**Background**
Builders of packing lines need a palletizing robot arm that they can bolt beside a conveyor and connect to its own control cabinet. It lifts cartons and sacks and stacks them on pallets standing round it. The maker is a small robot builder with a general machine shop and will build 300 a year.

**Goals**
- Payload 30 kg including the gripper; cartons up to 600 × 400 mm.
- Reach 1840 mm from the base axis to the tool axis.
- The load stays level everywhere, also with the power off.
- Pallets may stand anywhere round the base, with no dead sector wider than 15 degrees.
- Speeds of at least 180 deg/s at the base, 150 deg/s at the arm's joints and 300 deg/s at the tool.
- Repeatability 0.5 mm or better.
- A power cut must not drop the load.
- After a full-speed run into an end of travel, a fitter restores the robot from outside with a cheap spare.

**Constraints**
- Mass at most 240 kg.
- 220 V supply, 4.2 kW rated; drives and controls stay in the cabinet, which is plugged in.
- IP54: packing halls are dusty and get splashed.
- Floor: four M20 anchors on a 320 mm square.
- Gripper: flange to ISO 9409-1-80-6-M8, with two 8 mm air lines and one signal line brought to the forearm.
- Works cost at most EUR 9,000 without the cabinet.
- No tooling above EUR 10,000 for any one part. Two fitters assemble each robot with a workshop hoist.

---

## What stacking asks of the arm

The gripper load is 300 N, hung 125 mm in front of the wrist pivot. With about 14 kg of wrist and tool drive, the tilting moment there is 300 × 0.125 + 137 × 0.1 = 51 N m. At full stretch the wrist pivot is 1517 mm from the shoulder, so the payload alone asks 300 × 1.517 = 455 N m of the shoulder.

## Keeping the load level

1. **Four driven axes and two levelling rods.** A fifth servo at the wrist could also level the load. It would have to hold 51 N m all day, so it needs a unit the size of the tool drive, plus a drive and cables, and it depends on control. Two parallelograms joined by a bell crank at the elbow do it without power. The cost aim decides for the rods.

2. **Equal links.** Upper arm, forearm and rods all measure 760 mm between axes. Reach is 200 + 760 sin 85° + 760 + 125 = 1842 mm.

3. **Rod angles.** The rear short side is 250 mm at 25 degrees above level. Its lever is then 250 sin 30° = 125 mm at both ends of the shoulder's travel, and the rear rod carries 51 / 0.125 = 410 N. The front short side is 200 mm. With the forearm 25 degrees up, its lever falls to 200 sin 20° = 68 mm and the top rod pulls 750 N.

4. **Rod ends.** Each rod has M20 × 1.5 at one end and M20 × 2.5 at the other, so one turn changes its length by 1 mm with both eyes pinned. Sealed spherical bearings take up any tilt of the pins.

## Driving four axes

5. **Elbow motor on the elbow.** A drive at the shoulder with a push rod would spare the shoulder (9.0 + 8.6) kg of motor and reducer × 9.81 × 0.757 = 131 N m. It would also need another rod, another crank and more pivots. I accept the torque.

6. **Cycloidal reducers.** A planetary unit with 3 arcmin of play would give 1.6 mm at full reach, over three times the limit.

7. **Hollow base axis.** A motor on the base axis would force the cables outside, where they would have to wrap round the base. The motor stands 128 mm to the side instead and drives a hollow reducer through 37 and 91 teeth.

8. **Torque, axis by axis** (motor × ratio × 0.85; peak 2.3 times that):
   - Base: 6.4 × 90.4 gives 492 N m, peak 1131. I estimate 1.2 kJ at 200 deg/s, or 197 kg m², so full speed takes about 0.6 s.
   - Shoulder: 11.5 × 121 gives 1183 N m. Full load at full reach asks an estimated 1065, or 90%.
   - Elbow: 6.4 × 101 gives 549 N m. Wrist and load ask 437 × 0.76 = 332, before the forearm's own weight.
   - Tool: 1.27 × 56 gives 60 N m, peak 139. A 30 kg carton of 600 × 400 has 1.3 kg m², which the peak brings to 360 deg/s in 1.3 × 6.28 / 139 = 0.06 s, so this is ample.

   The fastest motor turns 3530 rpm, against 4500 allowed. All have spring-applied brakes.

9. **Joint bolts.** Twelve M12 hold the shoulder by friction: 12 × 55 kN × 0.15 × 0.064 m = 6300 N m, 2.3 times the drive's peak. A steel ring spreads their force over the aluminium.

## Metal where it pays

10. **Aluminium arm, iron base.** The shoulder has 118 N m to spare, which is 8 kg at the wrist. Upper arm, forearm and wrist are therefore hollow A356 castings. Base, turntable and crank are ductile iron.

11. **Sand casting.** Permanent moulds for parts this large would break the tooling limit, and welded frames cost labour on every robot. Sand asks for draft, rounded corners and openings for the cores; windows in arm and forearm serve as those openings.

## Ends of travel that can be repaired

12. **Base.** A fixed block only 20 mm wide, met by a 32 mm sleeved pin at 145 mm radius, would block 52 / 145 rad, or 21 degrees. The pin instead pushes a swinging dog and stops at 176.5 degrees either way, so travel is ±175.

13. **Soft steel gives way first.** The base pin holds the drive's peak, 1131 / 0.145 = 7.8 kN, and bends in a runaway. A soft bar does the same for the shoulder at (2720 + 1065) / 0.151 = 25 kN. A soft pin limits the forearm upward. Two bought polyurethane buffers take the elbow's other end and the forearm's lower limit.

## Water, grease and cables

14. **Seals.** Most fixed joints have O-rings or gaskets, turning ones lip seals. The wrist's pocket drains into the fork. Each reducer has grease plugs on both sides of its discs, so new grease pushes out the old.

15. **One harness.** Eleven cables and air tubes rise through a 50 mm bore. They twist 175 degrees over 0.32 m, about 550 degrees a metre; robot torsion cable rated for 450 degrees on 0.5 m bears that. Beyond the turntable, seven run on in clips with free loops at shoulder and elbow.

## Making

- Castings: sand cast, then milled. Each joint's seats are bored in one clamping, which keeps them in line.
- Rod eyes: investment cast, as ring and shank need little cutting.
- Pins, stub, trunnions and tool flange: turned.
- Gears: hobbed from 16MnCr5, case-hardened, then ground on their bores or seats.
- Plates, covers and brackets: laser cut, which needs no tool; the brackets are then bent.
- Bought: motors, reducers, bearings, seals, connectors, buffers and screws.

## Assembly and service

1. Fit stop pin, base reducer and cable sleeve to the turntable; bolt on the base from below and close it.
2. Add the shoulder reducer, stop bar, upper arm and shoulder motor.
3. Build the forearm on the bench; bolt it and the crank's stub to the upper arm, then add the elbow motor and stop pin.
4. Choose the wrist's preload rings by gauging, then pin the bench-built wrist to the forearm.
5. Fit the crank, slide in each rod and pin it, then fit the base motor.
6. Lay in the tested harness with the rear plate, then shut clips and slit bushes.
7. Grease, level the flange with the rods, and zero each axis on its marks.

Three M12 threads take eyebolts for the hoist. The encoder battery sits behind its own rear cover and is changed with the controller on but its stop pressed, so that the motors have no power and the brakes are closed. The drives must go on feeding the encoders meanwhile, or the zeros are lost; this is to be checked with the cabinet.

## Check against the brief

- Payload 30 kg: met on continuous torque, with the shoulder at an estimated 90%, provided that the weighed arm bears out the estimate. The three large motors' rated power belongs to about 1500 rpm, so heating in fast cycles is to be tested.
- Reach: met, 1842 mm. Level load: met by the linkage, also without power.
- Dead sector: met, 10 degrees. Speeds: met in gearing and motor speed, 200, 175 and 360 deg/s; under full load, to be tested.
- Repeatability: to be tested. The base pinion's play comes to 0.09 mm at the flange; the reducers add theirs.
- Holding in a power cut: brakes fitted, to be tested.
- Repair after a runaway: missed at the shoulder, elsewhere to be tested. Bar, pins and buffers change from outside, but a shoulder runaway also marks the arm's lug and spur, so the arm must be checked for cracks. Before release, lug and spur must get steel caps that change from outside, and their roots and the shoulder reducer's main bearings must be worked out for the force that bends the bar; the caps add some mass, and the model lacks them. That force is 77 kN or more and tilts the base reducer with 77 × 0.151 = 11.6 kN m, three times what it allows. The shoulder therefore also needs a stop that yields at little over the 25 kN it must hold, along a longer way; this isn't in the model yet. The tool axis has no hard stop; only the control limits it to ±360 degrees.
- Mass: 240 kg rated, at the limit before the steel caps and the longer shoulder stop are added, and missed with them unless base or turntable first lose as much iron as these add; first castings are to be weighed with them.
- Supply: met, 1.0 + 1.8 + 1.0 + 0.4 = 4.2 kW at 220 V, with sockets at the rear.
- IP54: to be tested.
- Anchors, air and signal lines: met, with four 22 mm holes for M20 on a 320 mm square, and two 8 mm air ports and one 8-pole socket on the forearm. Tool flange: met in holes (six M8 on 80 mm), recess (50 mm) and rim. The rim is turned to the standard's 100 mm; at 120 mm, a gripper that centres on it would not fit.
- Cost: not costed. Passive levelling, sand castings and laser-cut plates serve it; motors, reducers and castings must be priced against the EUR 9,000 before release.
- Tooling limit: not costed; sand patterns serve it, and the dearest pattern set is still to be priced against EUR 10,000. Assembly by two fitters with a hoist: to be tried on the first robot.

Other weak spots: the base bearings see an estimated 3300 N m of 3920 allowed, a shoulder runaway apart, and the harness has no connectors along its way, so a damaged cable is slow to replace.

design.py (build123d, millimetres) builds the pieces and their assembly, and ends with product, the parts list, where each made piece names the folder of its shop programs. Its other words: bodies: what moves as one, the first standing still; joins: how the copies of a body hold; joints: a tree, each at 0 in the pose drawn; stops: copies that meet at the end of a range; loops: pins that close a linkage; couples: gears, screws, belts and cables; followers: pushed along until they touch; cables: drawn only; order: each copy with the way it comes from, and how far; show: about six seconds of the product at work; stands: false if it is held, hung or bolted down; mounted: what a wall, door or bench holds; pushed: stays until it is moved on; carries: the load of its use; yearly: how many are made in a year; spec: the ratings, loads, sizes and flows of such a product; drives: what moves each axis; tools: tool points with their payload. Part 1 of 5:

FILE: design.py
"""Four-axis palletizing robot: 30 kg, 1840 mm reach, 240 kg.

The arm points to -x, the motors to -y; the two levelling rods and the bell crank lie on +y.
Castings have their origin on their own joint and keep the product's y. Profiles are (radius, height[, corner radius]).
"""

import math
from functools import cache
from types import SimpleNamespace as Sizes

from build123d import *


# ---------------------------------------------------------------- axes and pose
SHOULDER_X, SHOULDER_Z = -200, 448
LINK = 760  # upper arm, forearm and both rods, axis to axis; reach 200 + 760 sin 85 + 760 + 125 = 1842
WRIST_OUT = 125  # wrist pivot to J4
REAR_LEG, REAR_ANGLE = 250, 25  # short side of the rear parallelogram
FRONT_LEG, FRONT_ANGLE = 200, 135  # short side of the front parallelogram
LEAN, RISE = 0.5, 3.2  # upper arm back from upright, forearm above level
J1_RANGE, J2_RANGE, J3_RANGE, J4_RANGE = (-175, 175), (-35, 85), (-90, 70), (-360, 360)  # J2 and J3: from upright and square, positive forward
FORE_RANGE = (-25, 95)  # the controller's limits on the forearm below level, J2 + J3

# ---------------------------------------------------------------- shop standards
DRAFT, STOCK, LEAD_IN, SLIP, TIGHT = 1.2, 3, 0.8, 0.02, 0.04  # SLIP and TIGHT: play and interference on a diameter
BLEND, EDGE = 4, 3  # inside and outside corners of castings
PITCH = {2: 0.4, 3: 0.5, 4: 0.7, 5: 0.8, 6: 1, 8: 1.25, 10: 1.5, 12: 1.75}
TAP_DRILL = {2: 1.6, 3: 2.5, 4: 3.3, 5: 4.2, 6: 5, 8: 6.8, 10: 8.5, 12: 10.2}
CLEAR = {2: 2.4, 3: 3.4, 4: 4.5, 5: 5.5, 6: 6.6, 8: 9, 10: 11, 12: 13.5}
HEAD = {2: 3.8, 3: 5.5, 4: 7, 5: 8.5, 6: 10, 8: 13, 10: 16, 12: 18}  # ISO 4762
COUNTERBORE = {4: 8, 5: 10, 6: 11, 8: 14, 10: 17.5}
POINT = 140  # drill point
DOWEL_D, DOWEL_L, DOWEL_DEEP = 6, 16, 9  # ISO 2338; clocks each reducer's carrier
DOWEL_SLOT_W, DOWEL_FLOAT = DOWEL_D + SLIP, 1  # the pilot alone centres the carrier: the dowel stands in a radial slot, with that much room each way
GASKET_SHEET, GASKET_T = 1.5, 1.2  # flat gaskets as cut and as squeezed
PLUG_D, PLUG_PITCH, PLUG_L, PLUG_DRILL = 8, 1, 8, 7  # DIN 906 grease plug; each reducer has one on either side of its discs
WASHER = (6.4, 12, 1.6)  # ISO 7089 M6
MARK_W, MARK_DEEP, MARK_HOLE = 3, 1.5, 6  # zero marks: at zero a 3 mm blade or pin lies in both of an axis

# ---------------------------------------------------------------- servo motors (bought
BIG = Sizes(frame=130, notch=21, flange=14, length=211, spigot_d=110, spigot_l=5, circle=145, screw=8, screw_l=30, shaft_d=22, shaft_l=45,
            stator_d=112, rotor_d=64, stack=(26, 138), brake=(160, 198), bearing=(25, 52, 15), seal=(25, 40, 7), hub_gap=8)
SMALL = Sizes(frame=80, notch=14, flange=8, length=132, spigot_d=70, spigot_l=3, circle=90, screw=5, screw_l=16, shaft_d=19, shaft_l=35,
              stator_d=70, rotor_d=38, stack=(18, 72), brake=(88, 108), bearing=(20, 42, 12), seal=(20, 30, 5), hub_gap=4)
MOTOR_SEAM = 0.8  # where the end shields meet the stator
CAP_D, CAP_L, CAP_FINS, FIN = 84, 43, 24, 4  # finned encoder cap of the 130 frame
POWER_AT, POWER_BOX, POWER_OUT = 127, 40, 90  # sockets: distance behind the flange, size, height over the axis
BRAKE_AT, BRAKE_BOX, BRAKE_OUT = 167, 36, 79
ENCODER_AT, ENCODER_BOX, ENCODER_OUT = 233, 38, 53
MOTOR_PLUG_D, MOTOR_PLUG_L = 28, 21
SMALL_SOCKETS, SMALL_PLUG = (58, 119), (32, 20, 13)  # power with brake, and encoder, of the 80 frame; their flat angle plugs
SMALL_PLUG_SCREWS, SMALL_PLUG_THREAD = [(12, 6.5), (-12, -6.5)], 4  # M2
KEY_W, KEY_L, KEY_IN, KEY_OUT, KEY_END, KEY_CHAMFER = 6, 20, 3.5, 2.8, 8, 0.3  # DIN 6885 A
END_SCREW, END_THREAD = 5, 14  # holds each input gear on its motor shaft
MOTOR_RING, J4_MOTOR_RING = (115, 2), (58, 2.5)  # O-rings: in the flange face of the 130 frame, under the spigot of the 80 frame

# ---------------------------------------------------------------- two-stage cycloidal reducers (bought
# z runs from the carrier's bolting face into the unit. case: (radius, from, to) of its nose, flange and spigot.
# grams: case, carrier, crankshaft, disc, main bearing, seal.
J1 = Sizes(hub=92, race=100, length=80, nose=(103, 7, 17), flange=(127, 17, 79), spigot=(105, 79, 87), seal=(8, 15), bearings=(17, 58), bearing_w=12,
           discs=(30, 44), disc_w=14, pins=52, pin_r=3, throw=1.2, cam_r=16, journal_r=9, bore_r=31, disc_bore_r=40,
           cranks=(0, 120, 240), module=1.25, sun=64, spur=44, gears=(82, 95),
           bolt=12, bolt_l=35, bolt_r=78, bolt_deep=20, bolt_at=[land + k * 16 for land in (60, 180, 300) for k in (-1, 0, 1)], dowel=(62, 180),
           screw=10, screw_r=116, screw_grip=25, screw_l=40, screw_at=range(15, 360, 30), face_ring=(66, 2), grams=(7200, 6900, 490, 1500, 440, 20))
J2 = Sizes(hub=80, race=88, length=72, nose=(111, 10, 11), flange=(111, 11, 30), spigot=(93, 30, 66), seal=(11, 18), bearings=(19, 54), bearing_w=10,
           discs=(30, 42), disc_w=12, pins=40, pin_r=3.5, throw=1.4, cam_r=15, journal_r=8, bore_r=19, disc_bore_r=14,
           cranks=(0, 120, 240), module=1, sun=18, spur=54, gears=(1.5, 11.5),
           bolt=12, bolt_l=50, bolt_r=64, bolt_deep=23, bolt_at=[land + k * 9 for land in (60, 180, 300) for k in (-3, -1, 1, 3)], dowel=(44, 180),
           screw=8, screw_r=102, screw_grip=11, screw_l=25, screw_at=[11.25 + k * 22.5 for k in range(16)], face_ring=(148, 2.5), grams=(3650, 6250, 370, 1090, 325, 20))
J3 = Sizes(hub=64, race=71, length=64, nose=(76, 6, 21), flange=(95, 21, 40), spigot=(77, 40, 60), seal=(7, 13), bearings=(14, 43), bearing_w=8,
           discs=(23, 33), disc_w=10, pins=40, pin_r=2.8, throw=1.1, cam_r=12, journal_r=7, bore_r=19, disc_bore_r=14,
           cranks=(0, 120, 240), module=1, sun=18, spur=45, gears=(1.5, 10.5),
           bolt=10, bolt_l=40, bolt_r=50, bolt_deep=16.5, bolt_at=[land + k * 20 for land in (60, 180, 300) for k in (-1, 0, 1)], dowel=(35, 180),
           screw=8, screw_r=86, screw_grip=10, screw_l=25, screw_at=range(15, 360, 30), face_ring=(117, 2), grams=(2870, 3530, 210, 590, 180, 12))
J4 = Sizes(hub=47, race=52, length=39, nose=(55, 6, 26), flange=(71, 26, 52), spigot=None, seal=(7, 10.5), bearings=(11, 32), bearing_w=6,
           discs=(18, 25), disc_w=7, pins=40, pin_r=2, throw=0.8, cam_r=9, journal_r=6, bore_r=16, disc_bore_r=17,
           cranks=(0, 180), module=1, sun=25, spur=35, gears=(40, 46),
           bolt=6, bolt_l=20, bolt_r=42.5, bolt_deep=11, bolt_at=[land + k * 22 for land in (90, 270) for k in (-1, 0, 1)], dowel=(41.5, 30),
           screw=5, screw_r=65, screw_grip=19, screw_l=25, screw_at=range(15, 360, 30), face_ring=(67, 2), grams=(1720, 1220, 85, 180, 70, 5))
# At a friction of 0.15 the J2 carrier bolts hold 6300 N m (55 kN each) and those of J3 2560 N m (38 kN), twice the drives' peaks or more.
# The J4 ones are drawn to 9 kN, which their washers spread at 115 MPa.
BOLT_CORD = 2  # the J2 and J3 carrier bolts stand inside the face O-ring, so each has an O-ring of its own
J1_DRAIN_R, DISC_HOLE_D = 74, 10  # the grease's way down through J1's carrier and discs
PILOT = 4  # depth of the recess that centres each carrier
BACKLASH = 0.08

# ---------------------------------------------------------------- base
PLATE, PLATE_R, PLATE_H, FOOT, RELIEF_H, BASE_PARTING = 380, 25, 24, 82, 4, 16
CONE_FOOT_R, CONE_TOP_R, BASE_H = 180, 128, 146
BASE_WALL, ROOF_Z, BASE_MOUTH_R, BASE_BORE_R = 15, 120, 148, 51
BOX_W, BOX_X, BOX_H, DECK_Z, SLOPE_X = 254, 261, 195, 144, (154, 205)
ANCHOR_PITCH, ANCHOR_D, ANCHOR_SEAT_D = 320, 22, 40  # M20 floor anchors
TOOLING_D, BASE_TOOLING = 9, (160, 350)  # holes that hold a casting on the mill
FLOOR_DOWEL_D, FLOOR_DOWELS = 10, [(-125, -170), (-125, 170)]
DOG = Sizes(x=225, knuckle=18, length=86, tip=8, z=160, t=25, swing=12, play=0.3)  # swings aside, so that the J1 stop lies at 176.5 either way
DOG_SCREW = Sizes(d=10, length=30, thread=8, thread_l=13, neck=(6.25, 2.8), head=(16, 7), key=(5, 4.2))  # ISO 7379
DOG_BLOCK, DOG_FLOOR, DOG_BOSS = (168, 80), (165, 251, 148), (14, 130)  # front and width; inside: from, to, height; radius, height
STOP_NOTCH = (110, 35, 122)  # angle, diameter, floor: lets the stop pin drop out
DRAIN_Y, DRAIN_Z, DRAIN_RING, BASE_MARK = 132, 131, (10, 2), (133, 147)
BOLT_SEAT_Z, BOLT_SEAT_D, EARTH_AT, EARTH_Z = 122, 25, (98, -30), 116
BOTTOM_D, BOTTOM_T, BOTTOM_Z, BOTTOM_CIRCLE, BOTTOM_SCREWS = 330, 2, 6, 314, 8
REAR_W, REAR_Z, REAR_T = 248, (17, 194), 4
REAR_SCREWS = [(y, z) for y in (-114, 114) for z in (27, 184)]
# The rear plate is screwed down on four spacers and squeezes closed-cell foam by 36%; that takes 0.7 kN, which bows its edges by 0.3 at most.
REAR_FOAM, REAR_GAP, REAR_SPACER_D = 5, 3.2, 10
OPENING_W, OPENING_Z, OPENING_CORNER = 226, (28, 183), 16
SOCKET_Z, SOCKET_W, SOCKET_HOLES = 105, 35, 32  # industrial connectors, sizes 6B and 16B
ENCODER_SOCKET, POWER_SOCKET = Sizes(y=-77, holes=70, cutout=52), Sizes(y=-6, holes=103, cutout=86)
SIGNAL_AT, SIGNAL_D, SIGNAL_HOLES = (64, 152), 24, 22
AIR_AT, AIR_D = [(43, 120), (84, 120)], 16
BATTERY_AT, COVER, COVER_HOLES, BATTERY_OPENING = (66, 74), (76, 56, 2), (64, 45), (54, 38)
BOARD, BOARD_HOLES, BOARD_PLUG, HOLDER_HOLES, STANDOFF = (50, 36, 1.6), (42, 28), (0, -13.5), 17, 6  # encoder battery board

# ---------------------------------------------------------------- turntable
DISC_R, DISC_Z, DISC_EDGE = 134, (221, 293), 8
J1_MOTOR_Y, J1_MOTOR_Z, PAD_W, PAD_Y, PAD_Z = -128, 306, 136, (-194, -61), 238
GEAR_ROOM_R, GEAR_ROOF_Z, PINION_ROOM_R, PINION_FLOOR_Z = 98, 272, 44, 248
CENTRE_BEARING, SLEEVE_SEAL = (70, 90, 10), (60, 80, 8)  # 6814 and DIN 3760
GREASE_Z, GREASE_SINK_D, GREASE_SINK = 261, 12, 4
GREASE_OUTLETS = [(76, 0), (-5, 80)]  # vents; the outlet is in the base
WAVE_WASHER = Sizes(bore=80, od=89, t=0.6, high=2.5, free=5)  # 150 N on the centre bearing's sliding outer ring
STOP_R, STOP_LUG_R, STOP_SLEEVE_D, STOP_L = 145, 24, 32, 66
STOP_D, STOP_DEEP, STOP_SQUEEZE, STOP_SCREW, STOP_SCREW_Z = 26, 32, 0.5, (8, 12), 235
BUSH_BOSS_R, BUSH_Z, BUSH_D, BUSH_SHOULDER_D = 46, 310, 60, 52  # the harness leaves the J1 axis here
BUSH_RING_R, BUSH_RING_T, BUSH_SCREW_X, BUSH_EAR_R = 36, 3, 38, 7
LIFT_POINTS = [(SHOULDER_X, 28, 576), (-30, 56, 576), (100, -58, 292)]  # threads for three DIN 580 M12 eyebolts, which come out for work
LIFT_SCREW, LIFT_THREAD, LIFT_SEAT_D, LIFT_BOSS_W = 12, 24, 32, 26
BARREL_R, POCKET_R, BARREL_END = 130, 121, 90
RIM_Y, RIM_SLANT = -49, 7.5  # the rim lies in a plane through the axis at RIM_Y
POCKET_FLOOR, MOTOR_BOSS_R, MOTOR_FACE_R, J2_MOTOR_Y, RIB_W = 60, 101, 88, 4, 10
J2_GREASE_R, J3_GREASE_R = 80, 73
GUSSET_Y, GUSSET_WALL, GUSSET_Z, GUSSET_BACK = (-53, 66), 11, (245, 265), -105
WEB_Y, WEB_X, WEB_FOOT = (43, 60), 50, 25
WEB_WINDOW, WEB_HOLE = (-26, 461, 66, 148), (2, 352, 36)

# ---------------------------------------------------------------- upper arm
ARM_Y, ARM_PARTING, ARM_EDGE, ARM_WALL = (97, 184), 136, 10, 12
SHOULDER_HUB_R, ELBOW_HUB_R, ARM_FRONT_R, ARM_BACK_R = 103, 78, 1850, 12000
ARM_WINDOWS, ARM_WINDOW_H, ARM_WINDOW_MARGIN, WINDOW_R = (233, 383, 533), 72, 36, 20
SHOULDER_RECESS, ELBOW_RECESS = (116, 119, 83, 65), (100, 131, 80, 66)  # radius, floor, and where its wall ends in front and behind
J2_FACE_Y, J3_FACE_Y, ARM_PAD, RECESS_R = 120, 130, 8, 8
SHOULDER_POCKET, ELBOW_POCKET = (82, 142), (62, 146)  # radius, floor
LOWER_LUG = Sizes(radii=(133, 176), angles=(57, 109), face=62, floor=112, wall=8, butt=7)  # butt: degrees by which the pocket stops short at the end that strikes
UPPER_LUG = Sizes(radii=(102, 151), angles=(249, 291), face=57, floor=108, wall=9, butt=0)
DUCT_W, DUCT_Y = 28, (144, 174)  # the core's neck
ARM_BOSSES = [(66, 576), (-42, 576)]
EYE_RELIEF = Sizes(r=30, past=2.5, end=157)  # clears the rear rod's lower eye, that many degrees past the range
CLAMP_RING, ARM_PORT_ANGLE, J2_OUTLET_R, J3_OUTLET_R = (51, 76, 8), 240, 40, 51

# ---------------------------------------------------------------- hard stops of J2, J3 and the forearm
# Each holds its drive's peak and takes a runaway at 175 deg/s with 30 kg (J2: 620 J, J3: 130 J) in a piece that is changed from outside.
J2_STOPS, J3_STOP, FORE_STOPS = (-35.5, 85.5), 71, (-26, 96)  # where they are first touched
# J2: a soft steel bar in a TPU sleeve lies in slots of the barrel and of a rib on the web. The lower lug meets it from above, a spur on the hub from below.
STOP_BAR = Sizes(radii=(113, 234), angle=11, w=27, t=20, taper=(12, 3), play=1, corner=5, screw_r=222, screw=8, screw_l=35)
BAR_SLEEVE, STOP_RIB = Sizes(radii=(133, 173), wall=2, corner=2), (9, 28, 432, 548)  # the rib: from and to in x, then in z
NOSE = Sizes(r=17, at=151, face=70, length=26, foot_r=20.5, foot_at=148, foot_h=6)  # the round end with which lug and spur strike
SPUR_ROOTS, SPUR_Y = [(-24, -82, 17), (79, -22, 20)], (180, 140)  # its far face at the hub and at the tip
# J3 at +71, and the forearm's lower limit: a buffer on an anvil of the forearm meets the upper lug, another the wrist's horn.
# They have 6 and 9 degrees to give. The top rod's lever is over 100 at the lower limit, so it pulls 15 kN at most, half of what it bears.
BUFFER, BUFFER_Y, ANVIL_Y = Sizes(d=40, pad=30, plate=3, stud=8, stud_l=16), 68, 89
ELBOW_ANVIL, WRIST_ANVIL = Sizes(at=127, deep=36, heel=(80, 140)), Sizes(at=82, deep=38, heel=(62, 78))  # along the face that strikes
NOSE_WALL, NOSE_WALL_X = 18, -620  # the forearm's far wall is that thick under the wrist's anvil
# The forearm's upper limit, which also ends J3's way back: a soft steel pin meets a rib of the crank, so the top rod and the wrist take none of the blow.
ELBOW_PIN = Sizes(r=113, angle=140, deep=70, length=97, boss=24, screw_y=70)
CRANK_STOP_W, CRANK_STOP_RUN, FRONT_RIB_END = 20, (88, 130), 142

# ---------------------------------------------------------------- forearm
ELBOW_R, ELBOW_RIM, ELBOW_END, J3_POCKET_D, J3_MOTOR_Y = 95, -42, 90, 178, 31
FORE_T, NOSE_R, FORE_EDGE, FORE_WALL = 82, 39, 6, 9
FORE_WINDOWS = [(-552, -453, 20, 26), (-333, -190, 29, 37)]  # from, to, half heights there
FORE_SIGNAL_X, FORE_AIR, FAR_HOLE_D = -411, [(-373, -15), (-373, 15)], 20
CLIP_BOSSES = [(-673, 0), (-623, 0), (-501, -36), (-501, 36), (-252, -46), (-252, 46)]
CLIP_BOSS_D, CLIP_BOSS_H, CLIP_HOLE_D = 18, 5, 6
FORE_CABLE, CABLE_HOLE_D, J3_DUCT = (-600, -12), 28, (65, -8, 26, 34)  # cable ways

# ---------------------------------------------------------------- wrist and tool flange
WRIST_W, WRIST_R, WRIST_NOSE, WRIST_CORNER, FORK_W, FORK_X = 150, 34, -190, 18, 90, -44
WRIST_POCKET, J4_MOTOR_Z, J4_SEAT, J4_FACE_Z, J4_PAD_R = (-181, -68, -66, 57), -13, (85, 8), -31, 60
HORN_Y, HORN_R, HORN_ROOT_R, WRIST_CABLE = 58, 22, 30, (-96, 8)
HORN_RIB_W, HORN_RIB_RUN, HORN_RIBS = 18, 60, [((-141, 5), 92), ((-50, 10), 110)]  # foot, and y of the crest
J4_BOLT_SINK, FORK_CLEAR = (13, 8), 107  # diameter, depth; the forearm's angle that the fork clears
GUTTER_W, GUTTER_X, DRAIN_D, WRIST_DRAIN_Y = 10, -75, 6, 26  # on each side a gutter leads from the bolt sinks to a drain into the fork
WRIST_PORT_Z, WRIST_PORT_L, WRIST_RISER = -23, 38, (29, 5, 3)  # grease way to the reducer's middle: radius, width, depth
WRIST_MARK, FLANGE_MARK = (66, 77), (63, 73)
HORN_TOOLING = [(-121, 70), (-96, 43)]
INPUT_SEAL = (30, 47, 7)  # DIN 3760
FLANGE_RIM, FLANGE_D, FLANGE_H, FLANGE_SPIGOT = 7, 100, 14, 3.5  # grippers may centre on FLANGE_D, which is the standard's too
TOOL_CIRCLE, TOOL_SCREW, TOOL_DEEP, TOOL_RECESS, TOOL_DOWEL = 80, 8, 10, (50, 6), 8  # holes and recess of ISO 9409-1-80-6-M8
FLANGE_GREASE_R, FLANGE_RING = 15, (111, 2)

# ---------------------------------------------------------------- crank, pivots and rods
CRANK_Y, CRANK_PARTING, CRANK_WEB, CRANK_BAR, CRANK_RIB, CRANK_RIB_Y = (191, 214), 202, 9, 40, 14, 168
CRANK_HUB_R, CRANK_HUB_Y, CRANK_END_R, CRANK_BOSS_R = 43, 167, 29, 24
CRANK_TOOLING = [(-42, 96), (88, 78)]
TAPER = Sizes(bore=30, od=62, width=17.25, cone=16, cup=14)  # 30206
PIVOT_SEAL = (40, 62, 7)  # DIN 3760
BIG_CLIP, SMALL_CLIP = Sizes(t=2, groove=65, slot=2.15, band=5.5, gap=8), Sizes(t=1.5, groove=37, slot=1.6, band=3.4, gap=6.8)  # DIN 472
STUB_FLANGE, CRANK_CLIP_Y, RETAINER_D, RETAINER_T = 10, 193, 38, 7
CRANK_CAP_T, CRANK_CAP_CIRCLE = 10, 74
PRELOAD_BORE, PRELOAD_D, PRELOAD_W = 30.1, 37, 2 * (TAPER.width - TAPER.cone) + BIG_CLIP.t
NOSE_CLIP_Y, EAR_SEAT_Y, TRUNNION_FLANGE, TRUNNION_CIRCLE = 8, 68, (66, 8), 54
BOSS_R, EYE_Y, EYE_W, EYE_D, EYE_GAP = 21, 132, 28, 48, 1
EYE_SHANK_D, EYE_SHANK_L, EYE_LIP, EYE_LIP_D, EYE_THREAD = 27, 68, 8, 28, 30
EYE_BEARING = Sizes(bore=20, od=35, width=16, outer_w=12, ball=29)  # GE20-UK-2RS, 78 kN static; it takes up any tilt of its pin
PIN_DEEP, PIN_SINK_D, PIN_SEAT, PIN_SCREW, PIN_THREAD = 25, 28, 42, 8, 17
PIN_CAP_D, PIN_CAP_NOSE, PIN_CAP_L, PIN_CAP_SINK = 34, (24, 1), 9, (19, 4.5)
EYE_SPACER_BORE, EYE_SPACER_D = 20.1, 27
ROD_D, ROD_BORE, ROD_THREAD = 25, 12, 20
ROD_PITCHES = (1.5, 2.5)  # one turn of a rod in its two eyes sets its length by 1 mm
ROD_END, ROD_SHOULDER, ROD_FLATS, NUT_H = 42, 88, (22, 26), 10  # from the eye's centre; across flats, length

# ---------------------------------------------------------------- gears and sleeve
J1_MODULE, PINION_TEETH, WHEEL_TEETH, PINION_Z, WHEEL_Z = 2, 37, 91, (250, 270), (253, 269)
CENTRE_BORE, CENTRE_NECK, WHEEL_BORE, WHEEL_TIGHT = 63, 76, 74, 0.06  # the press fit holds 280 N m, the drive puts 36 on it
HUB_D, HUB_END, KEY_RELIEF, END_ENGAGED = {22: 36, 19: 30}, 5, 4, 11  # an input gear's hub, by motor shaft
SLEEVE_D, SLEEVE_BORE, SLEEVE_TOP, SLEEVE_FLANGE, SLEEVE_CIRCLE = 60, 50, 296, (94, 6), 82
SLEEVE_BELL = [(0, 20), (3, 3), (6, 0)]  # its lower mouth widens by so much, that far from the end

# ---------------------------------------------------------------- harness
POWER_CABLE, J2_CABLE, J4_CABLE, SIGNAL_CABLE, AIR_TUBE, LEAD, BEND = 11.5, 13, 9.5, 6.5, 8, 4, 3.3  # diameters; bend radius in diameters
TRUNK_CLIP, LOOM_CLIP = Sizes(d=40, run=12.32, arc=310), Sizes(d=28, run=10.08, arc=304)  # DIN 3016: for all cables, and for those of the arm
P_CLIP_W, P_CLIP_T, P_CLIP_LINER, P_CLIP_BEND, P_CLIP_HOLE = 15, 1, 1.8, 1.5, 6.4
P_CLIP_LEG, P_CLIP_WIDE, P_CLIP_LEGS, P_CLIP_THREAD = 11, 17.4, 2.2, 10
LUG_HOLE, LUG_D, LUG_T, LUG_NECK, LUG_SLEEVE_L = 5.3, 9.5, 0.8, 7.3, 10.5  # crimp ring terminal M5, blue
LUG_BARREL_D, LUG_BARREL_L, LUG_SLEEVE_D = 4, 4.8, 4.9
WEB_EARTH, ARM_EARTH, EARTH_SEAT_D, EARTH_THREAD, EARTH_BOSS_H = (-45, 330), (36, -20), 16, 10, 2
SEAT_WASHER = (5.3, 10, 1)  # ISO 7089; keeps the copper lug off the aluminium arm
SPRING_WASHER_OD, SPRING_WASHER_S, SPRING_WASHER_B = 9.2, 1.2, 1.8  # DIN 127 B, M5
TRUNK_X, TRUNK_BOSS, TRUNK_TOP_Z = 134, (73, 8, 12), 345  # the trunk's two clips; the lower hangs on a boss: its face, its radius there and at the roof
CLIP_SPACER, SPACED_SCREW_L = (6.4, 12, 20), 35  # under the trunk's upper clip and the arm's top clip
LOOM_X, ARM_CLIP_TURNS, ARM_CLIP_WALL = -10, (15, 0, 15), 9
# A bracket with two clips carries the loom straight through the plane in which the upper arm swings: one on the web, one on the forearm.
BRACKET = Sizes(t=5, bend=5, sides=(-42, 12), length=122, foot=34, corner=5, clips=(29, 112), screws=(-30, 2), screw_z=25, screw_l=16)
WEB_BRACKET, FORE_BRACKET = (-12, 403), (-310, 23)
# Each cable's place in the arm loom's section, and its diameter; the last four end on the turntable and lie beside the loom.
STRANDS = {"J3 power": (2, 6.5, POWER_CABLE), "J3 encoder": (9.5, 1.5, SIGNAL_CABLE), "J4 power": (-8, 2.5, J4_CABLE), "J4 encoder": (0, -2.5, SIGNAL_CABLE),
           "tool": (0.5, -9.5, SIGNAL_CABLE), "air 1": (-6.5, -6.5, AIR_TUBE), "air 2": (7, -5.5, AIR_TUBE),
           "J1 power": (6, -17, POWER_CABLE), "J1 encoder": (13, -10, SIGNAL_CABLE), "J2 power": (-6.5, -17.5, J2_CABLE), "J2 encoder": (-13.5, -9.5, SIGNAL_CABLE)}
LOOM_OFFSET, BUSH_SPREAD = 6, 1.22  # of the loom's middle in the trunk; the sleeve bush holds the cables that much further apart
BUSH_CABLES = [(4, -5, J4_CABLE), (4, 6, SIGNAL_CABLE)]  # J4
SLEEVE_BUSH_T, CABLE_BUSH_T, BUSH_SQUEEZE, BUSH_GRIP = 8, 6, 1, 0.5


# ================================================================ helpers
def polar(r, degrees, x=0, y=0):
    return x + r * math.cos(math.radians(degrees)), y + r * math.sin(math.radians(degrees))


def near(y, x=0, z=0):
    """The plane at y that faces the motor side; its sketches are drawn in (x, z)."""
    return Plane((x, y, z), x_dir=(1, 0, 0), z_dir=(0, -1, 0))


def far(y, x=0, z=0):
    """The plane at y that faces the rod side."""
    return Plane((x, y, z), x_dir=(1, 0, 0), z_dir=(0, 1, 0))


def up(z, x=0, y=0):
    return Plane((x, y, z))


def down(z, x=0, y=0):
    return Plane((x, y, z), x_dir=(1, 0, 0), z_dir=(0, 0, -1))


def rear(x, y=0, z=0):
    """The plane at x that faces backward; its sketches are drawn in (y, z)."""
    return Plane((x, y, z), x_dir=(0, 1, 0), z_dir=(1, 0, 0))


def bolt_circle(plane, radius, angles):
    return [Location(plane) * Pos(*polar(radius, a)) for a in angles]


def corners(plane, width, height):
    return [Location(plane) * Pos(i * width / 2, j * height / 2) for i in (-1, 1) for j in (-1, 1)]


def outline(*points):
    """A polygon; a third number rounds that corner."""
    if sum(a[0] * b[1] - a[1] * b[0] for a, b in zip(points, points[1:] + points[:1])) < 0:
        points = points[::-1]
    with BuildSketch() as sketch:
        Polygon(*[p[:2] for p in points], align=None)
        for p in points:
            if len(p) > 2:
                fillet(sketch.vertices().sort_by_distance((*p[:2], 0))[0], p[2])
    return sketch.sketch


def rectangle(x0, x1, y0, y1, r=0):
    return outline(*[(x, y, r) if r else (x, y) for x, y in ((x0, y0), (x1, y0), (x1, y1), (x0, y1))])


def grid(centre, width, height):
    return [(centre[0] + i * width / 2, centre[1] + j * height / 2) for i in (-1, 1) for j in (-1, 1)]


def window(centre, width, height, r):
    return rectangle(centre[0] - width / 2, centre[0] + width / 2, centre[1] - height / 2, centre[1] + height / 2, r)


def disc(r, x=0, y=0):
    with BuildSketch() as sketch:
        with Locations((x, y)):
            Circle(r)
    return sketch.sketch


def hull(*circles):
    """The outline of a band round circles (x, y, r), given anticlockwise."""
    pairs = list(zip(circles, circles[1:] + circles[:1]))
    normals = [math.degrees(math.atan2(b[1] - a[1], b[0] - a[0]) - math.acos((a[2] - b[2]) / math.dist(a[:2], b[:2]))) for a, b in pairs]
    with BuildSketch() as sketch:
        with BuildLine():
            for (a, b), before, after in zip(pairs, normals[-1:] + normals[:-1], normals):
                CenterArc(a[:2], a[2], before, (after - before) % 360)
                Line(polar(a[2], after, *a[:2]), polar(b[2], after, *b[:2]))
        make_face()
    return sketch.sketch


def sector(radii, angles, corner=0, z=0):
    """A piece of a ring about (0, z)."""
    (inner, outer), (first, last) = radii, angles
    with BuildSketch() as sketch:
        with BuildLine():
            CenterArc((0, z), outer, first, last - first)
            Line(polar(outer, last, 0, z), polar(inner, last, 0, z))
            CenterArc((0, z), inner, last, first - last)
            Line(polar(inner, first, 0, z), polar(outer, first, 0, z))
        make_face()
        if corner:
            fillet(sketch.vertices(), corner)
    return sketch.sketch


def turned(profile, plane=Plane.XY):
    """A solid of revolution about the plane's normal."""
    with BuildPart() as part:
        revolve(Plane.XZ * outline(*profile), Axis.Z)
    return part.part if plane is Plane.XY else Location(plane) * part.part


def ring(r0, r1, z0, z1):
    return turned([(r0, z0), (r1, z0), (r1, z1), (r0, z1)])


def drafted(sketch, plane, ahead, behind=0, draft=DRAFT):
    """The sketch drawn out from its plane to both sides, narrowing by the foundry's draft."""
    with BuildPart() as part:
        for amount in (ahead, -behind):
            if amount:
                extrude(plane * sketch, abs(amount), dir=plane.z_dir * math.copysign(1, amount), taper=draft)
    return part.part


def softened(body, radius, sides=(0, -1), axis=Axis.Y):
    """The body with the edges of its first and last face along that axis rounded."""
    with BuildPart() as part:
        add(body)
        fillet([edge for side in sides for edge in part.edges().group_by(axis)[side]], radius)
    return part.part


def blend(radius, where=lambda point: True):
    """Fillets the seams that the last body left."""
    fillet([edge for edge in edges(Select.NEW) if where(edge.center())], radius)


def drill_point(d):
    return d / 2 / math.tan(math.radians(POINT / 2))


def drill_depth(size, depth):
    return depth + 2.5 * PITCH[size]


def tapped_hole(size, depth):
    """A blind thread at each current location, drilled deeper than it is tapped."""
    core, deep = TAP_DRILL[size], drill_depth(size, depth)
    add(turned([(0, 1), (size / 2, 1), (size / 2, -depth), (core / 2, -depth), (core / 2, -deep), (0, -deep - drill_point(core))]), mode=Mode.SUBTRACT)


def bore(d, depth, above=1, lead_in=0):
    """A flat-bottomed hole at each current location; it also clears what stands above the location."""
    mouth = [(d / 2 + lead_in, above), (d / 2 + lead_in, 0), (d / 2, -lead_in)] if lead_in else [(d / 2, above)]
    add(turned([(0, above), *mouth, (d / 2, -depth), (0, -depth)]), mode=Mode.SUBTRACT)


def seat(d, depth):
    """A fitting bore with a lead-in chamfer."""
    bore(d, depth, lead_in=LEAD_IN)


def drilled_hole(d, depth):
    add(turned([(0, 1), (d / 2, 1), (d / 2, -depth), (0, -depth - drill_point(d))]), mode=Mode.SUBTRACT)


def reamed_hole(d, depth):
    """A blind dowel hole: reamed to depth, with the drill's end below."""
    core = d - 0.2
    add(turned([(0, 1), (d / 2, 1), (d / 2, -depth), (core / 2, -depth), (core / 2, -depth - 1), (0, -depth - 1 - drill_point(core))]), mode=Mode.SUBTRACT)


def grease_port(depth):
    """The thread of a grease plug and the passage behind it."""
    bore(PLUG_D, PLUG_L + 3)
    drilled_hole(PLUG_DRILL, depth)


def groove(plane, start, end, width=MARK_W, depth=MARK_DEEP):
    """A milled groove in the plane, between the centres of its round ends."""
    extrude(plane.offset(1) * hull((*start, width / 2), (*end, width / 2)), -depth - 1, mode=Mode.SUBTRACT)


def clip_groove(clip, depth):
    add(ring(0, clip.groove / 2, -depth - clip.slot, -depth), mode=Mode.SUBTRACT)


def gear_outline(module, teeth):
    """Involute spur teeth of 20 degrees, one of them on +x."""
    pitch_r, pressure = module * teeth / 2, math.radians(20)
    base_r, root_r, tip_r = pitch_r * math.cos(pressure), pitch_r - 1.25 * module, pitch_r + module

    def half_angle(r):
        lean = math.acos(min(base_r / r, 1))
        return math.degrees((math.pi * module / 2 - BACKLASH) / (2 * pitch_r) + math.tan(pressure) - pressure - math.tan(lean) + lean)

    start_r = max(base_r, root_r)
    radii = (start_r, (start_r + tip_r) / 2, tip_r)
    with BuildSketch() as sketch:
        with BuildLine():
            for k in range(teeth):
                mid, following = 360 * k / teeth, 360 * (k + 1) / teeth
                for way in (-1, 1):
                    ThreePointArc(*[polar(r, mid + way * half_angle(r)) for r in radii])
                    if start_r > root_r:
                        Line(*[polar(r, mid + way * half_angle(r)) for r in (root_r, start_r)])
                ThreePointArc(*[polar(tip_r, mid + way * half_angle(tip_r)) for way in (-1, 0, 1)])
                ThreePointArc(*[polar(root_r, a) for a in (mid + half_angle(root_r), (mid + following) / 2, following - half_angle(root_r))])
        make_face()
    return sketch.sketch


# ================================================================ places that pieces share
REAR_PIN, FRONT_PIN = polar(REAR_LEG, REAR_ANGLE), polar(FRONT_LEG, FRONT_ANGLE)
ANCHOR_PIN = (SHOULDER_X + REAR_PIN[0], SHOULDER_Z + REAR_PIN[1])
INNER_BOSS_Y, OUTER_BOSS_Y = EYE_Y - EYE_W / 2 - EYE_GAP, EYE_Y + EYE_W / 2 + EYE_GAP
J1_FACE_Z = BASE_H - PILOT
DIAGONALS = (45, 135, 225, 315)


def clip_leg(clip):
    """From the middle of a P-clip's loop to its screw."""
    return clip.d / 2 + P_CLIP_LEG


def ring_seat(bore_d):
    """Diameter and depth of the counterbore for a small O-ring."""
    return bore_d + 2.5 * BOLT_CORD, 0.8 * BOLT_CORD


def carrier_bolts(unit, plane):
    return bolt_circle(plane, unit.bolt_r, unit.bolt_at)


def carrier_dowel(unit, plane):
    return bolt_circle(plane, unit.dowel[0], unit.dowel[1:])


def dowel_slot_ends(unit):
    radius, angle = unit.dowel
    return [polar(radius + way * DOWEL_FLOAT, angle) for way in (-1, 1)]


def dowel_slot(unit, plane):
    groove(plane, *dowel_slot_ends(unit), DOWEL_SLOT_W, DOWEL_DEEP)


def case_screws(unit, plane):
    return bolt_circle(plane, unit.screw_r, unit.screw_at)


def motor_screws(motor, plane):
    return bolt_circle(plane, motor.circle / 2, DIAGONALS)


def thread_depth(length, grip, size):
    """How deep a hole is tapped for a screw of that length through that grip."""
    return length - grip + 1.6 * PITCH[size]


def case_thread(unit):
    return thread_depth(unit.screw_l, unit.screw_grip, unit.screw)


def case_holes(unit, plane):
    with Locations(case_screws(unit, plane)):
        tapped_hole(unit.screw, case_thread(unit))


def motor_holes(motor, plane):
    with Locations(motor_screws(motor, plane)):
        tapped_hole(motor.screw, thread_depth(motor.screw_l, motor.flange, motor.screw))


def bracket_screws(place):
    """Where a loom bracket's screws enter the wall that it stands on."""
    return [place * Location(far(0, x, BRACKET.screw_z)) for x in BRACKET.screws]


def pin_seat(face):
    """A rod pin's seat in a boss, with the counterbore for its screw from the other side."""
    with Locations(face):
        bore(2 * CRANK_BOSS_R + 2, 0, above=2 * STOCK)
        seat(EYE_BEARING.bore, PIN_DEEP + 2)
        bore(CLEAR[PIN_SCREW], PIN_SEAT)
    with Locations(face.offset(-PIN_SEAT - 40)):
        bore(PIN_SINK_D, 0, above=40)


# ================================================================ base
ANCHORS = corners(up(PLATE_H - 2), ANCHOR_PITCH, ANCHOR_PITCH)
REAR_HOLES = [Location(rear(BOX_X, y, z)) for y, z in REAR_SCREWS]
BOTTOM_SEAT = down(BOTTOM_Z)
BOTTOM_HOLES = bolt_circle(BOTTOM_SEAT, BOTTOM_CIRCLE / 2, [360 * (k + 0.5) / BOTTOM_SCREWS for k in range(BOTTOM_SCREWS)])
EARTH_SEAT = down(EARTH_Z, *EARTH_AT)
TRUNK_CLIP_HOLE, TRUNK_SEAT_D = down(TRUNK_BOSS[0], TRUNK_X, clip_leg(TRUNK_CLIP)), 2 * TRUNK_BOSS[1] + 2
DOG_SEAT, DOG_SCREW_SEAT = up(DOG.z, DOG.x), up(DOG.z + DOG.t + DOG.play - DOG_SCREW.length, DOG.x)
NOTCH_FLOOR = up(STOP_NOTCH[2], *polar(STOP_R, STOP_NOTCH[0]))
DRAIN_MOUTH, DRAIN_PORT = up(J1_FACE_Z, 0, J1_DRAIN_R), far(DRAIN_Y, 0, DRAIN_Z)
DRAIN_L = DRAIN_Y - J1_DRAIN_R + 4


def cone_r(z):
    return CONE_FOOT_R + (CONE_TOP_R - CONE_FOOT_R) * (z - PLATE_H) / (BASE_H - PLATE_H)


def dog_slot(inset=0):
    """The circles about the dog's knuckle and about its tip at both ends of its swing."""
    return [(DOG.x, 0, DOG.knuckle + DOG.play - inset), *[(*polar(DOG.length, 180 + way * DOG.swing, DOG.x), DOG.tip - inset) for way in (-1, 1)]]


@cache
def base_skin():
    """Foot plate, cone and connector box as they leave the sand."""
    half, top, back = PLATE / 2, BASE_H + STOCK, BOX_X + STOCK
    with BuildPart() as box:
        add(drafted(rectangle(0, back + STOCK - 0.2, -BOX_W / 2, BOX_W / 2), up(BASE_PARTING), BOX_H))
        side = outline((0, BASE_PARTING), (back + 9, BASE_PARTING), (back + 9, BOX_H), (SLOPE_X[1], BOX_H, 5), (SLOPE_X[0], DECK_Z, 5), (0, DECK_Z))
        extrude(near(0) * side, BOX_W, both=True, mode=Mode.INTERSECT)
    with BuildPart() as skin:
        add(drafted(rectangle(-half, half, -half, half, PLATE_R), up(BASE_PARTING), PLATE_H - BASE_PARTING, BASE_PARTING + STOCK, 2))
        inner = half - FOOT
        for turn in (0, 90):  # the plate stands on four corner feet
            add(Rot(0, 0, turn) * drafted(rectangle(-PLATE, PLATE, -inner - 2, inner + 2), up(-STOCK - 1), RELIEF_H + STOCK + 1, draft=10), mode=Mode.SUBTRACT)
        add(turned([(0, PLATE_H - 2), (CONE_FOOT_R + 5, PLATE_H - 2), (CONE_FOOT_R + 5, PLATE_H), (CONE_FOOT_R, PLATE_H, 5), (cone_r(top), top), (0, top)]))
        add(box.part)
        blend(BLEND, lambda p: PLATE_H - 1 < p.Z < DECK_Z - 10)
        front, width = DOG_BLOCK
        add(softened(drafted(rectangle(front - 1, DOG.x, -width / 2 - 1, width / 2 + 1, 5), up(DECK_Z), BOX_H - DECK_Z), 2, [-1], Axis.Z))
    return skin.part


@cache
def base_room(past=6):
    """The hollow under the cone and the cable tunnel to the rear opening; it runs on past the casting by that much."""
    floor, roof = OPENING_Z
    w, c = OPENING_W / 2, OPENING_CORNER
    inside = lambda z: cone_r(z) - BASE_WALL - 1
    with BuildPart() as tunnel:
        half = [(w - c, floor), (w, floor + c), (w - 2, roof - c), (w - 2 - c, roof)]
        section = outline(*[(y, z, 4) for y, z in half], *[(-y, z, 4) for y, z in half[::-1]])
        extrude(rear(60) * section, BOX_X + STOCK + past - 60)
        side = outline((60, 0), (400, 0), (400, roof + 1), (SLOPE_X[1] + 6, roof + 1, 8), (SLOPE_X[0] + 6 - DECK_Z + BASE_WALL + ROOF_Z, ROOF_Z - 1, 12), (60, ROOF_Z - 1))
        extrude(near(0) * side, BOX_W, both=True, mode=Mode.INTERSECT)
    with BuildPart() as room:
        add(turned([(0, -STOCK - past), (BASE_MOUTH_R, -STOCK - past), (BASE_MOUTH_R, PLATE_H - 2, 4), (inside(PLATE_H), PLATE_H - 2, 6), (inside(ROOF_Z), ROOF_Z, 8),
                    (BASE_BORE_R, ROOF_Z, 4), (BASE_BORE_R, BASE_H + STOCK + past), (0, BASE_H + STOCK + past)]))
        add(tunnel.part)
        for boss, (z, foot, root) in ((EARTH_SEAT, (EARTH_Z, 6.5, 7.5)), (TRUNK_CLIP_HOLE, TRUNK_BOSS)):
            add(turned([(0, 2), (foot, 2), (root, z - ROOF_Z - 1), (0, z - ROOF_Z - 1)], boss), mode=Mode.SUBTRACT)
        (x0, x1, z), (boss_r, boss_z), half = DOG_FLOOR, DOG_BOSS, DOG_BLOCK[1] / 2
        add(softened(drafted(rectangle(x0, x1 + 1, -half - 1, half + 1, 6), up(BOX_H), 0, BOX_H - z), EDGE, [0], Axis.Z), mode=Mode.SUBTRACT)
        add(turned([(0, boss_z), (boss_r, boss_z, 3), (boss_r + 1, z + 1), (0, z + 1)], up(0, DOG.x)), mode=Mode.SUBTRACT)
    return room.part


@cache
def make_base():
    with BuildPart() as base:
        add(base_skin())
        add(base_room(15), mode=Mode.SUBTRACT)
        split(bisect_by=Plane.XY)
        split(bisect_by=rear(BOX_X), keep=Keep.BOTTOM)
        with Locations(up(BASE_H)):
            bore(2 * CONE_TOP_R + 4, 0, above=2 * STOCK)
            seat(2 * J1.hub, PILOT)
        with Locations(carrier_bolts(J1, up(J1_FACE_Z))):
            bore(CLEAR[J1.bolt], 40)
        with Locations(carrier_bolts(J1, down(BOLT_SEAT_Z))):
            bore(BOLT_SEAT_D, 0, above=6)
        for boss, seat_d, size, depth in ((EARTH_SEAT, EARTH_SEAT_D, 5, EARTH_THREAD), (TRUNK_CLIP_HOLE, TRUNK_SEAT_D, 6, P_CLIP_THREAD)):
            with Locations(boss):
                bore(seat_d, 0, above=3)
                tapped_hole(size, depth)
        extrude(up(DOG.z) * hull(*dog_slot()), BOX_H - DOG.z + 1, mode=Mode.SUBTRACT)
        with Locations(DOG_SCREW_SEAT):
            bore(DOG_SCREW.d, 0, above=DOG_SCREW.length)
            tapped_hole(DOG_SCREW.thread, DOG_SCREW.thread_l + 2)
        with Locations(NOTCH_FLOOR):
            bore(STOP_NOTCH[1], 0, above=BASE_H)
        groove(up(DECK_Z), *[(x, 0) for x in BASE_MARK])
        with Locations(DRAIN_MOUTH):
            bore(*ring_seat(DRAIN_RING[0]))
            drilled_hole(PLUG_DRILL, J1_FACE_Z - DRAIN_Z)
        with Locations(DRAIN_PORT):
            bore(GREASE_SINK_D, 0, above=GREASE_SINK + 3)
            grease_port(DRAIN_L)
        dowel_slot(J1, up(J1_FACE_Z))
        with Locations(ANCHORS):
            bore(ANCHOR_SEAT_D, 0, above=3)
            bore(ANCHOR_D, PLATE_H)
        with Locations([down(0, *p) for p in FLOOR_DOWELS]):
            bore(FLOOR_DOWEL_D, PLATE_H + 1)
        with Locations(corners(up(PLATE_H), *BASE_TOOLING)):
            bore(TOOLING_D, PLATE_H)
        with Locations(BOTTOM_SEAT):
            bore(BOTTOM_D + 2, 0, above=BOTTOM_Z + 1)
        with Locations(BOTTOM_HOLES):
            tapped_hole(4, 7)
        with Locations(REAR_HOLES):
            tapped_hole(6, 14)
    return base.part


# ================================================================ turntable
def on_shoulder(y, face=near):
    return face(y, SHOULDER_X, SHOULDER_Z)


CENTRE_SEAT, CENTRE_DEEP = CENTRE_BEARING[1] + SLIP, CENTRE_BEARING[2] + WAVE_WASHER.high  # the outer ring slides
J1_MOTOR_FACE, J2_MOTOR_FACE = up(J1_MOTOR_Z, 0, J1_MOTOR_Y), on_shoulder(J2_MOTOR_Y)
ANCHOR_FACE, STOP_FACE = far(INNER_BOSS_Y, *ANCHOR_PIN), down(DISC_Z[0], -STOP_R)
J1_PORTS = [near(PAD_Y[0] + GREASE_SINK, 0, GREASE_Z), *(up(DISC_Z[1] + 1, *p) for p in GREASE_OUTLETS)]
J2_PORTS = bolt_circle(J2_MOTOR_FACE, J2_GREASE_R, [112])  # a key passes beside the motor's sockets
AT_WEB_BRACKET, TRUNK_TOP_HOLE = Pos(WEB_BRACKET[0], WEB_Y[1], WEB_BRACKET[1]) * Rot(0, 180, 0), near(WEB_Y[0], -clip_leg(TRUNK_CLIP), TRUNK_TOP_Z)
BAR_FLOOR = on_shoulder(BARREL_END - STOP_BAR.t, far).rotated((0, -STOP_BAR.angle, 0))  # x runs outward along the J2 stop bar
BAR_HOLE, BAR_THREAD = Location(BAR_FLOOR) * Pos(STOP_BAR.screw_r, 0), thread_depth(STOP_BAR.screw_l, STOP_BAR.t, STOP_BAR.screw)
BAR_SLOT = (STOP_BAR.radii[0] - STOP_BAR.play, STOP_BAR.radii[1] + 12, (STOP_BAR.w + STOP_BAR.play) / 2)  # from, to, half width
STOP_SCREW_HOLE = far(STOP_LUG_R + 1, -STOP_R, STOP_SCREW_Z)
BUSH_SCREWS = [up(BUSH_Z, x) for x in (-BUSH_SCREW_X, BUSH_SCREW_X)]
BUSH_FLOOR_Z, BUSH_THREAD = BUSH_Z - SLEEVE_BUSH_T + BUSH_GRIP, 9
LIFT_SEATS = [up(z, x, y) for x, y, z in LIFT_POINTS]
J1_MARK, J2_MARK = [(r, 0) for r in (J1.flange[0] + 2, DISC_R + 2)], up(SHOULDER_Z + BARREL_R, SHOULDER_X, LOWER_LUG.face)
WEB_EARTH_SEAT = far(WEB_Y[1] + EARTH_BOSS_H, *WEB_EARTH)
RIM_PLANE = on_shoulder(RIM_Y).rotated((-RIM_SLANT, 0, 0))


def web_outline():
    """The plate that carries the rear rod's anchor."""
    top, foot = ANCHOR_PIN[1] + WEB_X - ANCHOR_PIN[0], DISC_Z[1] - 1
    return outline((SHOULDER_X, top), (SHOULDER_X, SHOULDER_Z), (GUSSET_BACK - 5, foot - 14), (WEB_X + WEB_FOOT + 2, foot - 14), (WEB_X + WEB_FOOT + 2, foot),
                   (WEB_X, foot, WEB_FOOT), (WEB_X, top, WEB_X - ANCHOR_PIN[0]))

def gusset_outline():
    """The block under the barrel; its front runs up to the barrel as a tangent."""
    r, drop = BARREL_R - 2, SHOULDER_Z - GUSSET_Z[0]
    touch = polar(r, 270 - math.degrees(math.acos(r / drop)), SHOULDER_X, SHOULDER_Z)
    return outline(touch, (SHOULDER_X, GUSSET_Z[0], 8), (GUSSET_BACK, GUSSET_Z[0]), (GUSSET_BACK, SHOULDER_Z - 40), (SHOULDER_X, SHOULDER_Z - 40))


@cache
def turntable_skin():
    """Disc, motor pad, gussets, shoulder barrel and anchor web, before any hollow."""
    low, top = DISC_Z[0] - STOCK, DISC_Z[1]
    with BuildPart() as barrel:
        add(drafted(disc(BARREL_R + 0.8), on_shoulder(0), 80, BARREL_END + STOCK))
        split(bisect_by=RIM_PLANE, keep=Keep.BOTTOM)
        fillet(barrel.faces().sort_by(Axis.Y)[0].edges(), EDGE)
    with BuildPart() as pad:
        add(drafted(rectangle(-PAD_W / 2, PAD_W / 2, PAD_Z, J1_MOTOR_Z + STOCK + 3), near(PAD_Y[1]), PAD_Y[1] - PAD_Y[0]))
        fillet([e for e in pad.edges() if e.center().Z < J1_MOTOR_Z], 5)
    with BuildPart() as skin:
        add(turned([(0, low), (DISC_R, low), (DISC_R, top - 1, DISC_EDGE), (0, top + 4)]))
        add(pad.part)
        blend(BLEND + 1)
        add(softened(drafted(gusset_outline(), near(0), -GUSSET_Y[0], GUSSET_Y[1]), EDGE - 1))
        blend(BLEND + 1)
        add(turned([(0, low), (STOP_LUG_R, low), (STOP_LUG_R, GUSSET_Z[0] + 6), (0, GUSSET_Z[0] + 6)], up(0, -STOP_R)))
        blend(BLEND - 1)
        add(barrel.part)
        blend(BLEND)
        add(softened(drafted(web_outline(), near(WEB_Y[0]), 0, WEB_Y[1] - WEB_Y[0], 2), EDGE))
        blend(BLEND)
        add(drafted(disc(BOSS_R + 0.5), far(WEB_Y[1] - 5, *ANCHOR_PIN), INNER_BOSS_Y + STOCK - WEB_Y[1] + 5))
        blend(BLEND - 1)
        add(turned([(0, -EARTH_BOSS_H - 1), (7.5, -EARTH_BOSS_H - 1), (6.5, 2), (0, 2)], WEB_EARTH_SEAT))
        add(turned([(0, top - 1), (BUSH_BOSS_R + 4, top - 1), (BUSH_BOSS_R, BUSH_Z, 2), (0, BUSH_Z)]))
        add(softened(drafted(rectangle(*STOP_RIB, 5), near(WEB_Y[1] - 1), 0, BARREL_END - WEB_Y[1] + 1), 2, [-1]))
        x, y, z = LIFT_POINTS[1]
        boss = rectangle(x - LIFT_SEAT_D / 2, x + LIFT_SEAT_D / 2, z - LIFT_THREAD - 10, z + STOCK - 0.5, 4)
        add(softened(drafted(boss, near(WEB_Y[0] + EDGE), 0, y + LIFT_SEAT_D / 2 - WEB_Y[0] - EDGE), EDGE, [-1]))
    return skin.part


@cache
def gusset_pocket():
    with BuildPart() as pocket:
        extrude(rear(-340) * rectangle(GUSSET_Y[0] + GUSSET_WALL, GUSSET_Y[1] - GUSSET_WALL, GUSSET_Z[1], SHOULDER_Z - 40, 5), 340 + GUSSET_BACK - GUSSET_WALL - 2)
        add(drafted(disc(BARREL_R + 1.3), on_shoulder(0), 80, BARREL_END), mode=Mode.SUBTRACT)
    return pocket.part


@cache
def shoulder_pocket(past=6):
    """The J2 motor's pocket and, through its floor, the reducer's room."""
    face, room_r, end = J2_MOTOR_Y - STOCK, J2.spigot[0] - STOCK, BARREL_END + STOCK + past
    hole_r, mouth, floor = BIG.spigot_d / 2 - STOCK, -70 - past, J2_FACE_Y - J2.length - 6
    with BuildPart() as pocket:
        add(turned([(0, mouth), (POCKET_R + 1, mouth), (POCKET_R - 1, POCKET_FLOOR, 6), (MOTOR_BOSS_R + 1, POCKET_FLOOR, 6), (MOTOR_BOSS_R, floor - 16, 12), (MOTOR_FACE_R, face),
                    (hole_r, face), (hole_r, floor - 16, 4), (room_r, floor, 6), (room_r, end), (0, end)], on_shoulder(0, far)))
        rib = outline((RIM_Y + 18, POCKET_R + 3), (J2_MOTOR_Y + 3, MOTOR_FACE_R + 2), (POCKET_FLOOR - 24, MOTOR_BOSS_R - 3),
                      (POCKET_FLOOR + 2, MOTOR_BOSS_R - 3), (POCKET_FLOOR + 2, POCKET_R + 3))
        extrude(rear(SHOULDER_X, 0, SHOULDER_Z) * rib, RIB_W / 2, both=True, mode=Mode.SUBTRACT)
        boss = rectangle(-LIFT_BOSS_W / 2 - 1, LIFT_BOSS_W / 2 + 1, MOTOR_FACE_R + 2, BARREL_R, 3)  # under the barrel's eyebolt
        add(drafted(boss, on_shoulder(POCKET_FLOOR + 2), POCKET_FLOOR + 2 - LIFT_POINTS[0][1] + LIFT_BOSS_W / 2), mode=Mode.SUBTRACT)
    return pocket.part


@cache
def gear_room(past=6):
    """The room of the centre gear with the sleeve bush's seat above it and, beside it, the room of the pinion."""
    low, hole_r, motor_r = DISC_Z[0] - STOCK - past, SLEEVE_D / 2 - 1, BIG.spigot_d / 2 - STOCK
    with BuildPart() as room:
        add(turned([(0, low), (GEAR_ROOM_R, low), (GEAR_ROOM_R, GEAR_ROOF_Z + 1, 3), (54, GEAR_ROOF_Z + 1, 3), (54, GEAR_ROOF_Z - 2),
                    (hole_r, GEAR_ROOF_Z - 2), (hole_r, SLEEVE_TOP - 2), (BUSH_SHOULDER_D / 2, SLEEVE_TOP - 2), (BUSH_SHOULDER_D / 2, BUSH_FLOOR_Z),
                    (BUSH_D / 2, BUSH_FLOOR_Z), (BUSH_D / 2, BUSH_Z + past), (0, BUSH_Z + past)]))
        add(turned([(0, PINION_FLOOR_Z), (PINION_ROOM_R, PINION_FLOOR_Z, 3), (PINION_ROOM_R, J1_MOTOR_Z - 12, 3), (motor_r, J1_MOTOR_Z - 12, 3),
                    (motor_r, J1_MOTOR_Z + 6 + past), (0, J1_MOTOR_Z + 6 + past)], up(0, 0, J1_MOTOR_Y)))
    return room.part


@cache
def web_openings():
    x, z, width, height = WEB_WINDOW
    with BuildPart() as openings:
        for shape in (hull((x, z - (height - width) / 2, width / 2), (x, z + (height - width) / 2, width / 2)), disc(WEB_HOLE[2] / 2, *WEB_HOLE[:2])):
            add(drafted(shape, near(WEB_Y[1] + 1), WEB_Y[1] - WEB_Y[0] + 2, draft=2))
    return openings.part


@cache
def turntable_casting():
    with BuildPart() as casting:
        add(turntable_skin())
        for hollow in (gusset_pocket(), shoulder_pocket(), gear_room(), web_openings()):
            add(hollow, mode=Mode.SUBTRACT)
    return casting.part


@cache
def make_turntable():
    with BuildPart() as turntable:
        add(turntable_casting())
        split(bisect_by=up(DISC_Z[0]))
        with Locations(down(DISC_Z[0])):
            seat(2 * J1.spigot[0], J1.spigot[2] - J1.spigot[1] + 1)
            bore(SLEEVE_D + 4, SLEEVE_TOP + 1 - DISC_Z[0])
        with Locations(down(GEAR_ROOF_Z)):
            bore(104, 0, above=4)
            seat(CENTRE_SEAT, CENTRE_DEEP)
        with Locations(down(GEAR_ROOF_Z + CENTRE_DEEP)):
            seat(SLEEVE_SEAL[1], SLEEVE_SEAL[2] + 1)
        case_holes(J1, down(DISC_Z[0]))
        with Locations(STOP_FACE):
            seat(STOP_D, STOP_DEEP)
        with Locations(STOP_SCREW_HOLE):
            bore(STOP_SCREW[0], STOP_LUG_R - 6)
        groove(down(DISC_Z[0]), *J1_MARK)
        with Locations(J2_MARK):
            drilled_hole(MARK_W, MARK_HOLE)
        with Locations(BUSH_SCREWS):
            tapped_hole(5, BUSH_THREAD)
        with Locations(LIFT_SEATS):
            bore(LIFT_SEAT_D, 0, above=4)
            tapped_hole(LIFT_SCREW, LIFT_THREAD)
        extrude(up(J1_MOTOR_Z) * rectangle(-PAD_W / 2 - 1, PAD_W / 2 + 1, PAD_Y[0] - 1, PAD_Y[1] + 1), 8, mode=Mode.SUBTRACT)
        with Locations(J2_MOTOR_FACE):
            bore(2 * MOTOR_FACE_R + 4, 0, above=STOCK + 1)
        for face, depth in ((J1_MOTOR_FACE, BIG.spigot_l + 2), (J2_MOTOR_FACE, 26)):
            with Locations(face):
                seat(BIG.spigot_d, depth)
            motor_holes(BIG, face)
        with Locations(on_shoulder(BARREL_END, far)):
            bore(2 * BARREL_R + 1, 0, above=STOCK + 1)
            seat(2 * J2.spigot[0], J2.spigot[2] - J2.spigot[1] + 2)
        case_holes(J2, on_shoulder(BARREL_END, far))
        start, end, half = BAR_SLOT
        extrude(BAR_FLOOR * rectangle(start, end, -half, half, STOP_BAR.corner), STOP_BAR.t + 1, mode=Mode.SUBTRACT)
        with Locations(BAR_HOLE):
            tapped_hole(STOP_BAR.screw, BAR_THREAD)
        with Locations(J1_PORTS[0]):
            bore(GREASE_SINK_D, 0, above=GREASE_SINK + 1)
        with Locations(J1_PORTS, J2_PORTS):
            grease_port(38)
        with Locations(bracket_screws(AT_WEB_BRACKET), TRUNK_TOP_HOLE):
            bore(6, WEB_Y[1] - WEB_Y[0] + 1)
        with Locations(WEB_EARTH_SEAT):
            bore(EARTH_SEAT_D, 0, above=3)
            tapped_hole(5, EARTH_THREAD)
        pin_seat(ANCHOR_FACE)
    return turntable.part


# ================================================================ upper arm
J2_FACE, J3_FACE = near(J2_FACE_Y), near(J3_FACE_Y, 0, LINK)
ARM_EARTH_SEAT = far(SHOULDER_POCKET[1], *ARM_EARTH)
ARM_CLIPS = [(LOOM_X + clip_leg(LOOM_CLIP), z) for z in ARM_WINDOWS]
ARM_CLIP_HOLES, ARM_CLIP_THREAD = [far(ARM_Y[1] + CLIP_BOSS_H, *p) for p in ARM_CLIPS], ARM_CLIP_WALL + CLIP_BOSS_H
ARM_PORTS = [far(SHOULDER_POCKET[1], *polar(J2_OUTLET_R, ARM_PORT_ANGLE)), far(ELBOW_POCKET[1], *polar(J3_OUTLET_R, ARM_PORT_ANGLE, 0, LINK))]
ARM_PORT_L = SHOULDER_POCKET[1] - J2_FACE_Y + 1
RELIEF_AT = polar(REAR_LEG, REAR_ANGLE - J2_RANGE[0] + EYE_RELIEF.past)
RELIEF_FLOOR = near(EYE_RELIEF.end, *RELIEF_AT)
NOSE_REACH = math.degrees(math.asin((STOP_BAR.w / 2 + BAR_SLEEVE.wall + NOSE.r) / NOSE.at))  # from the bar's middle to a nose's when they touch
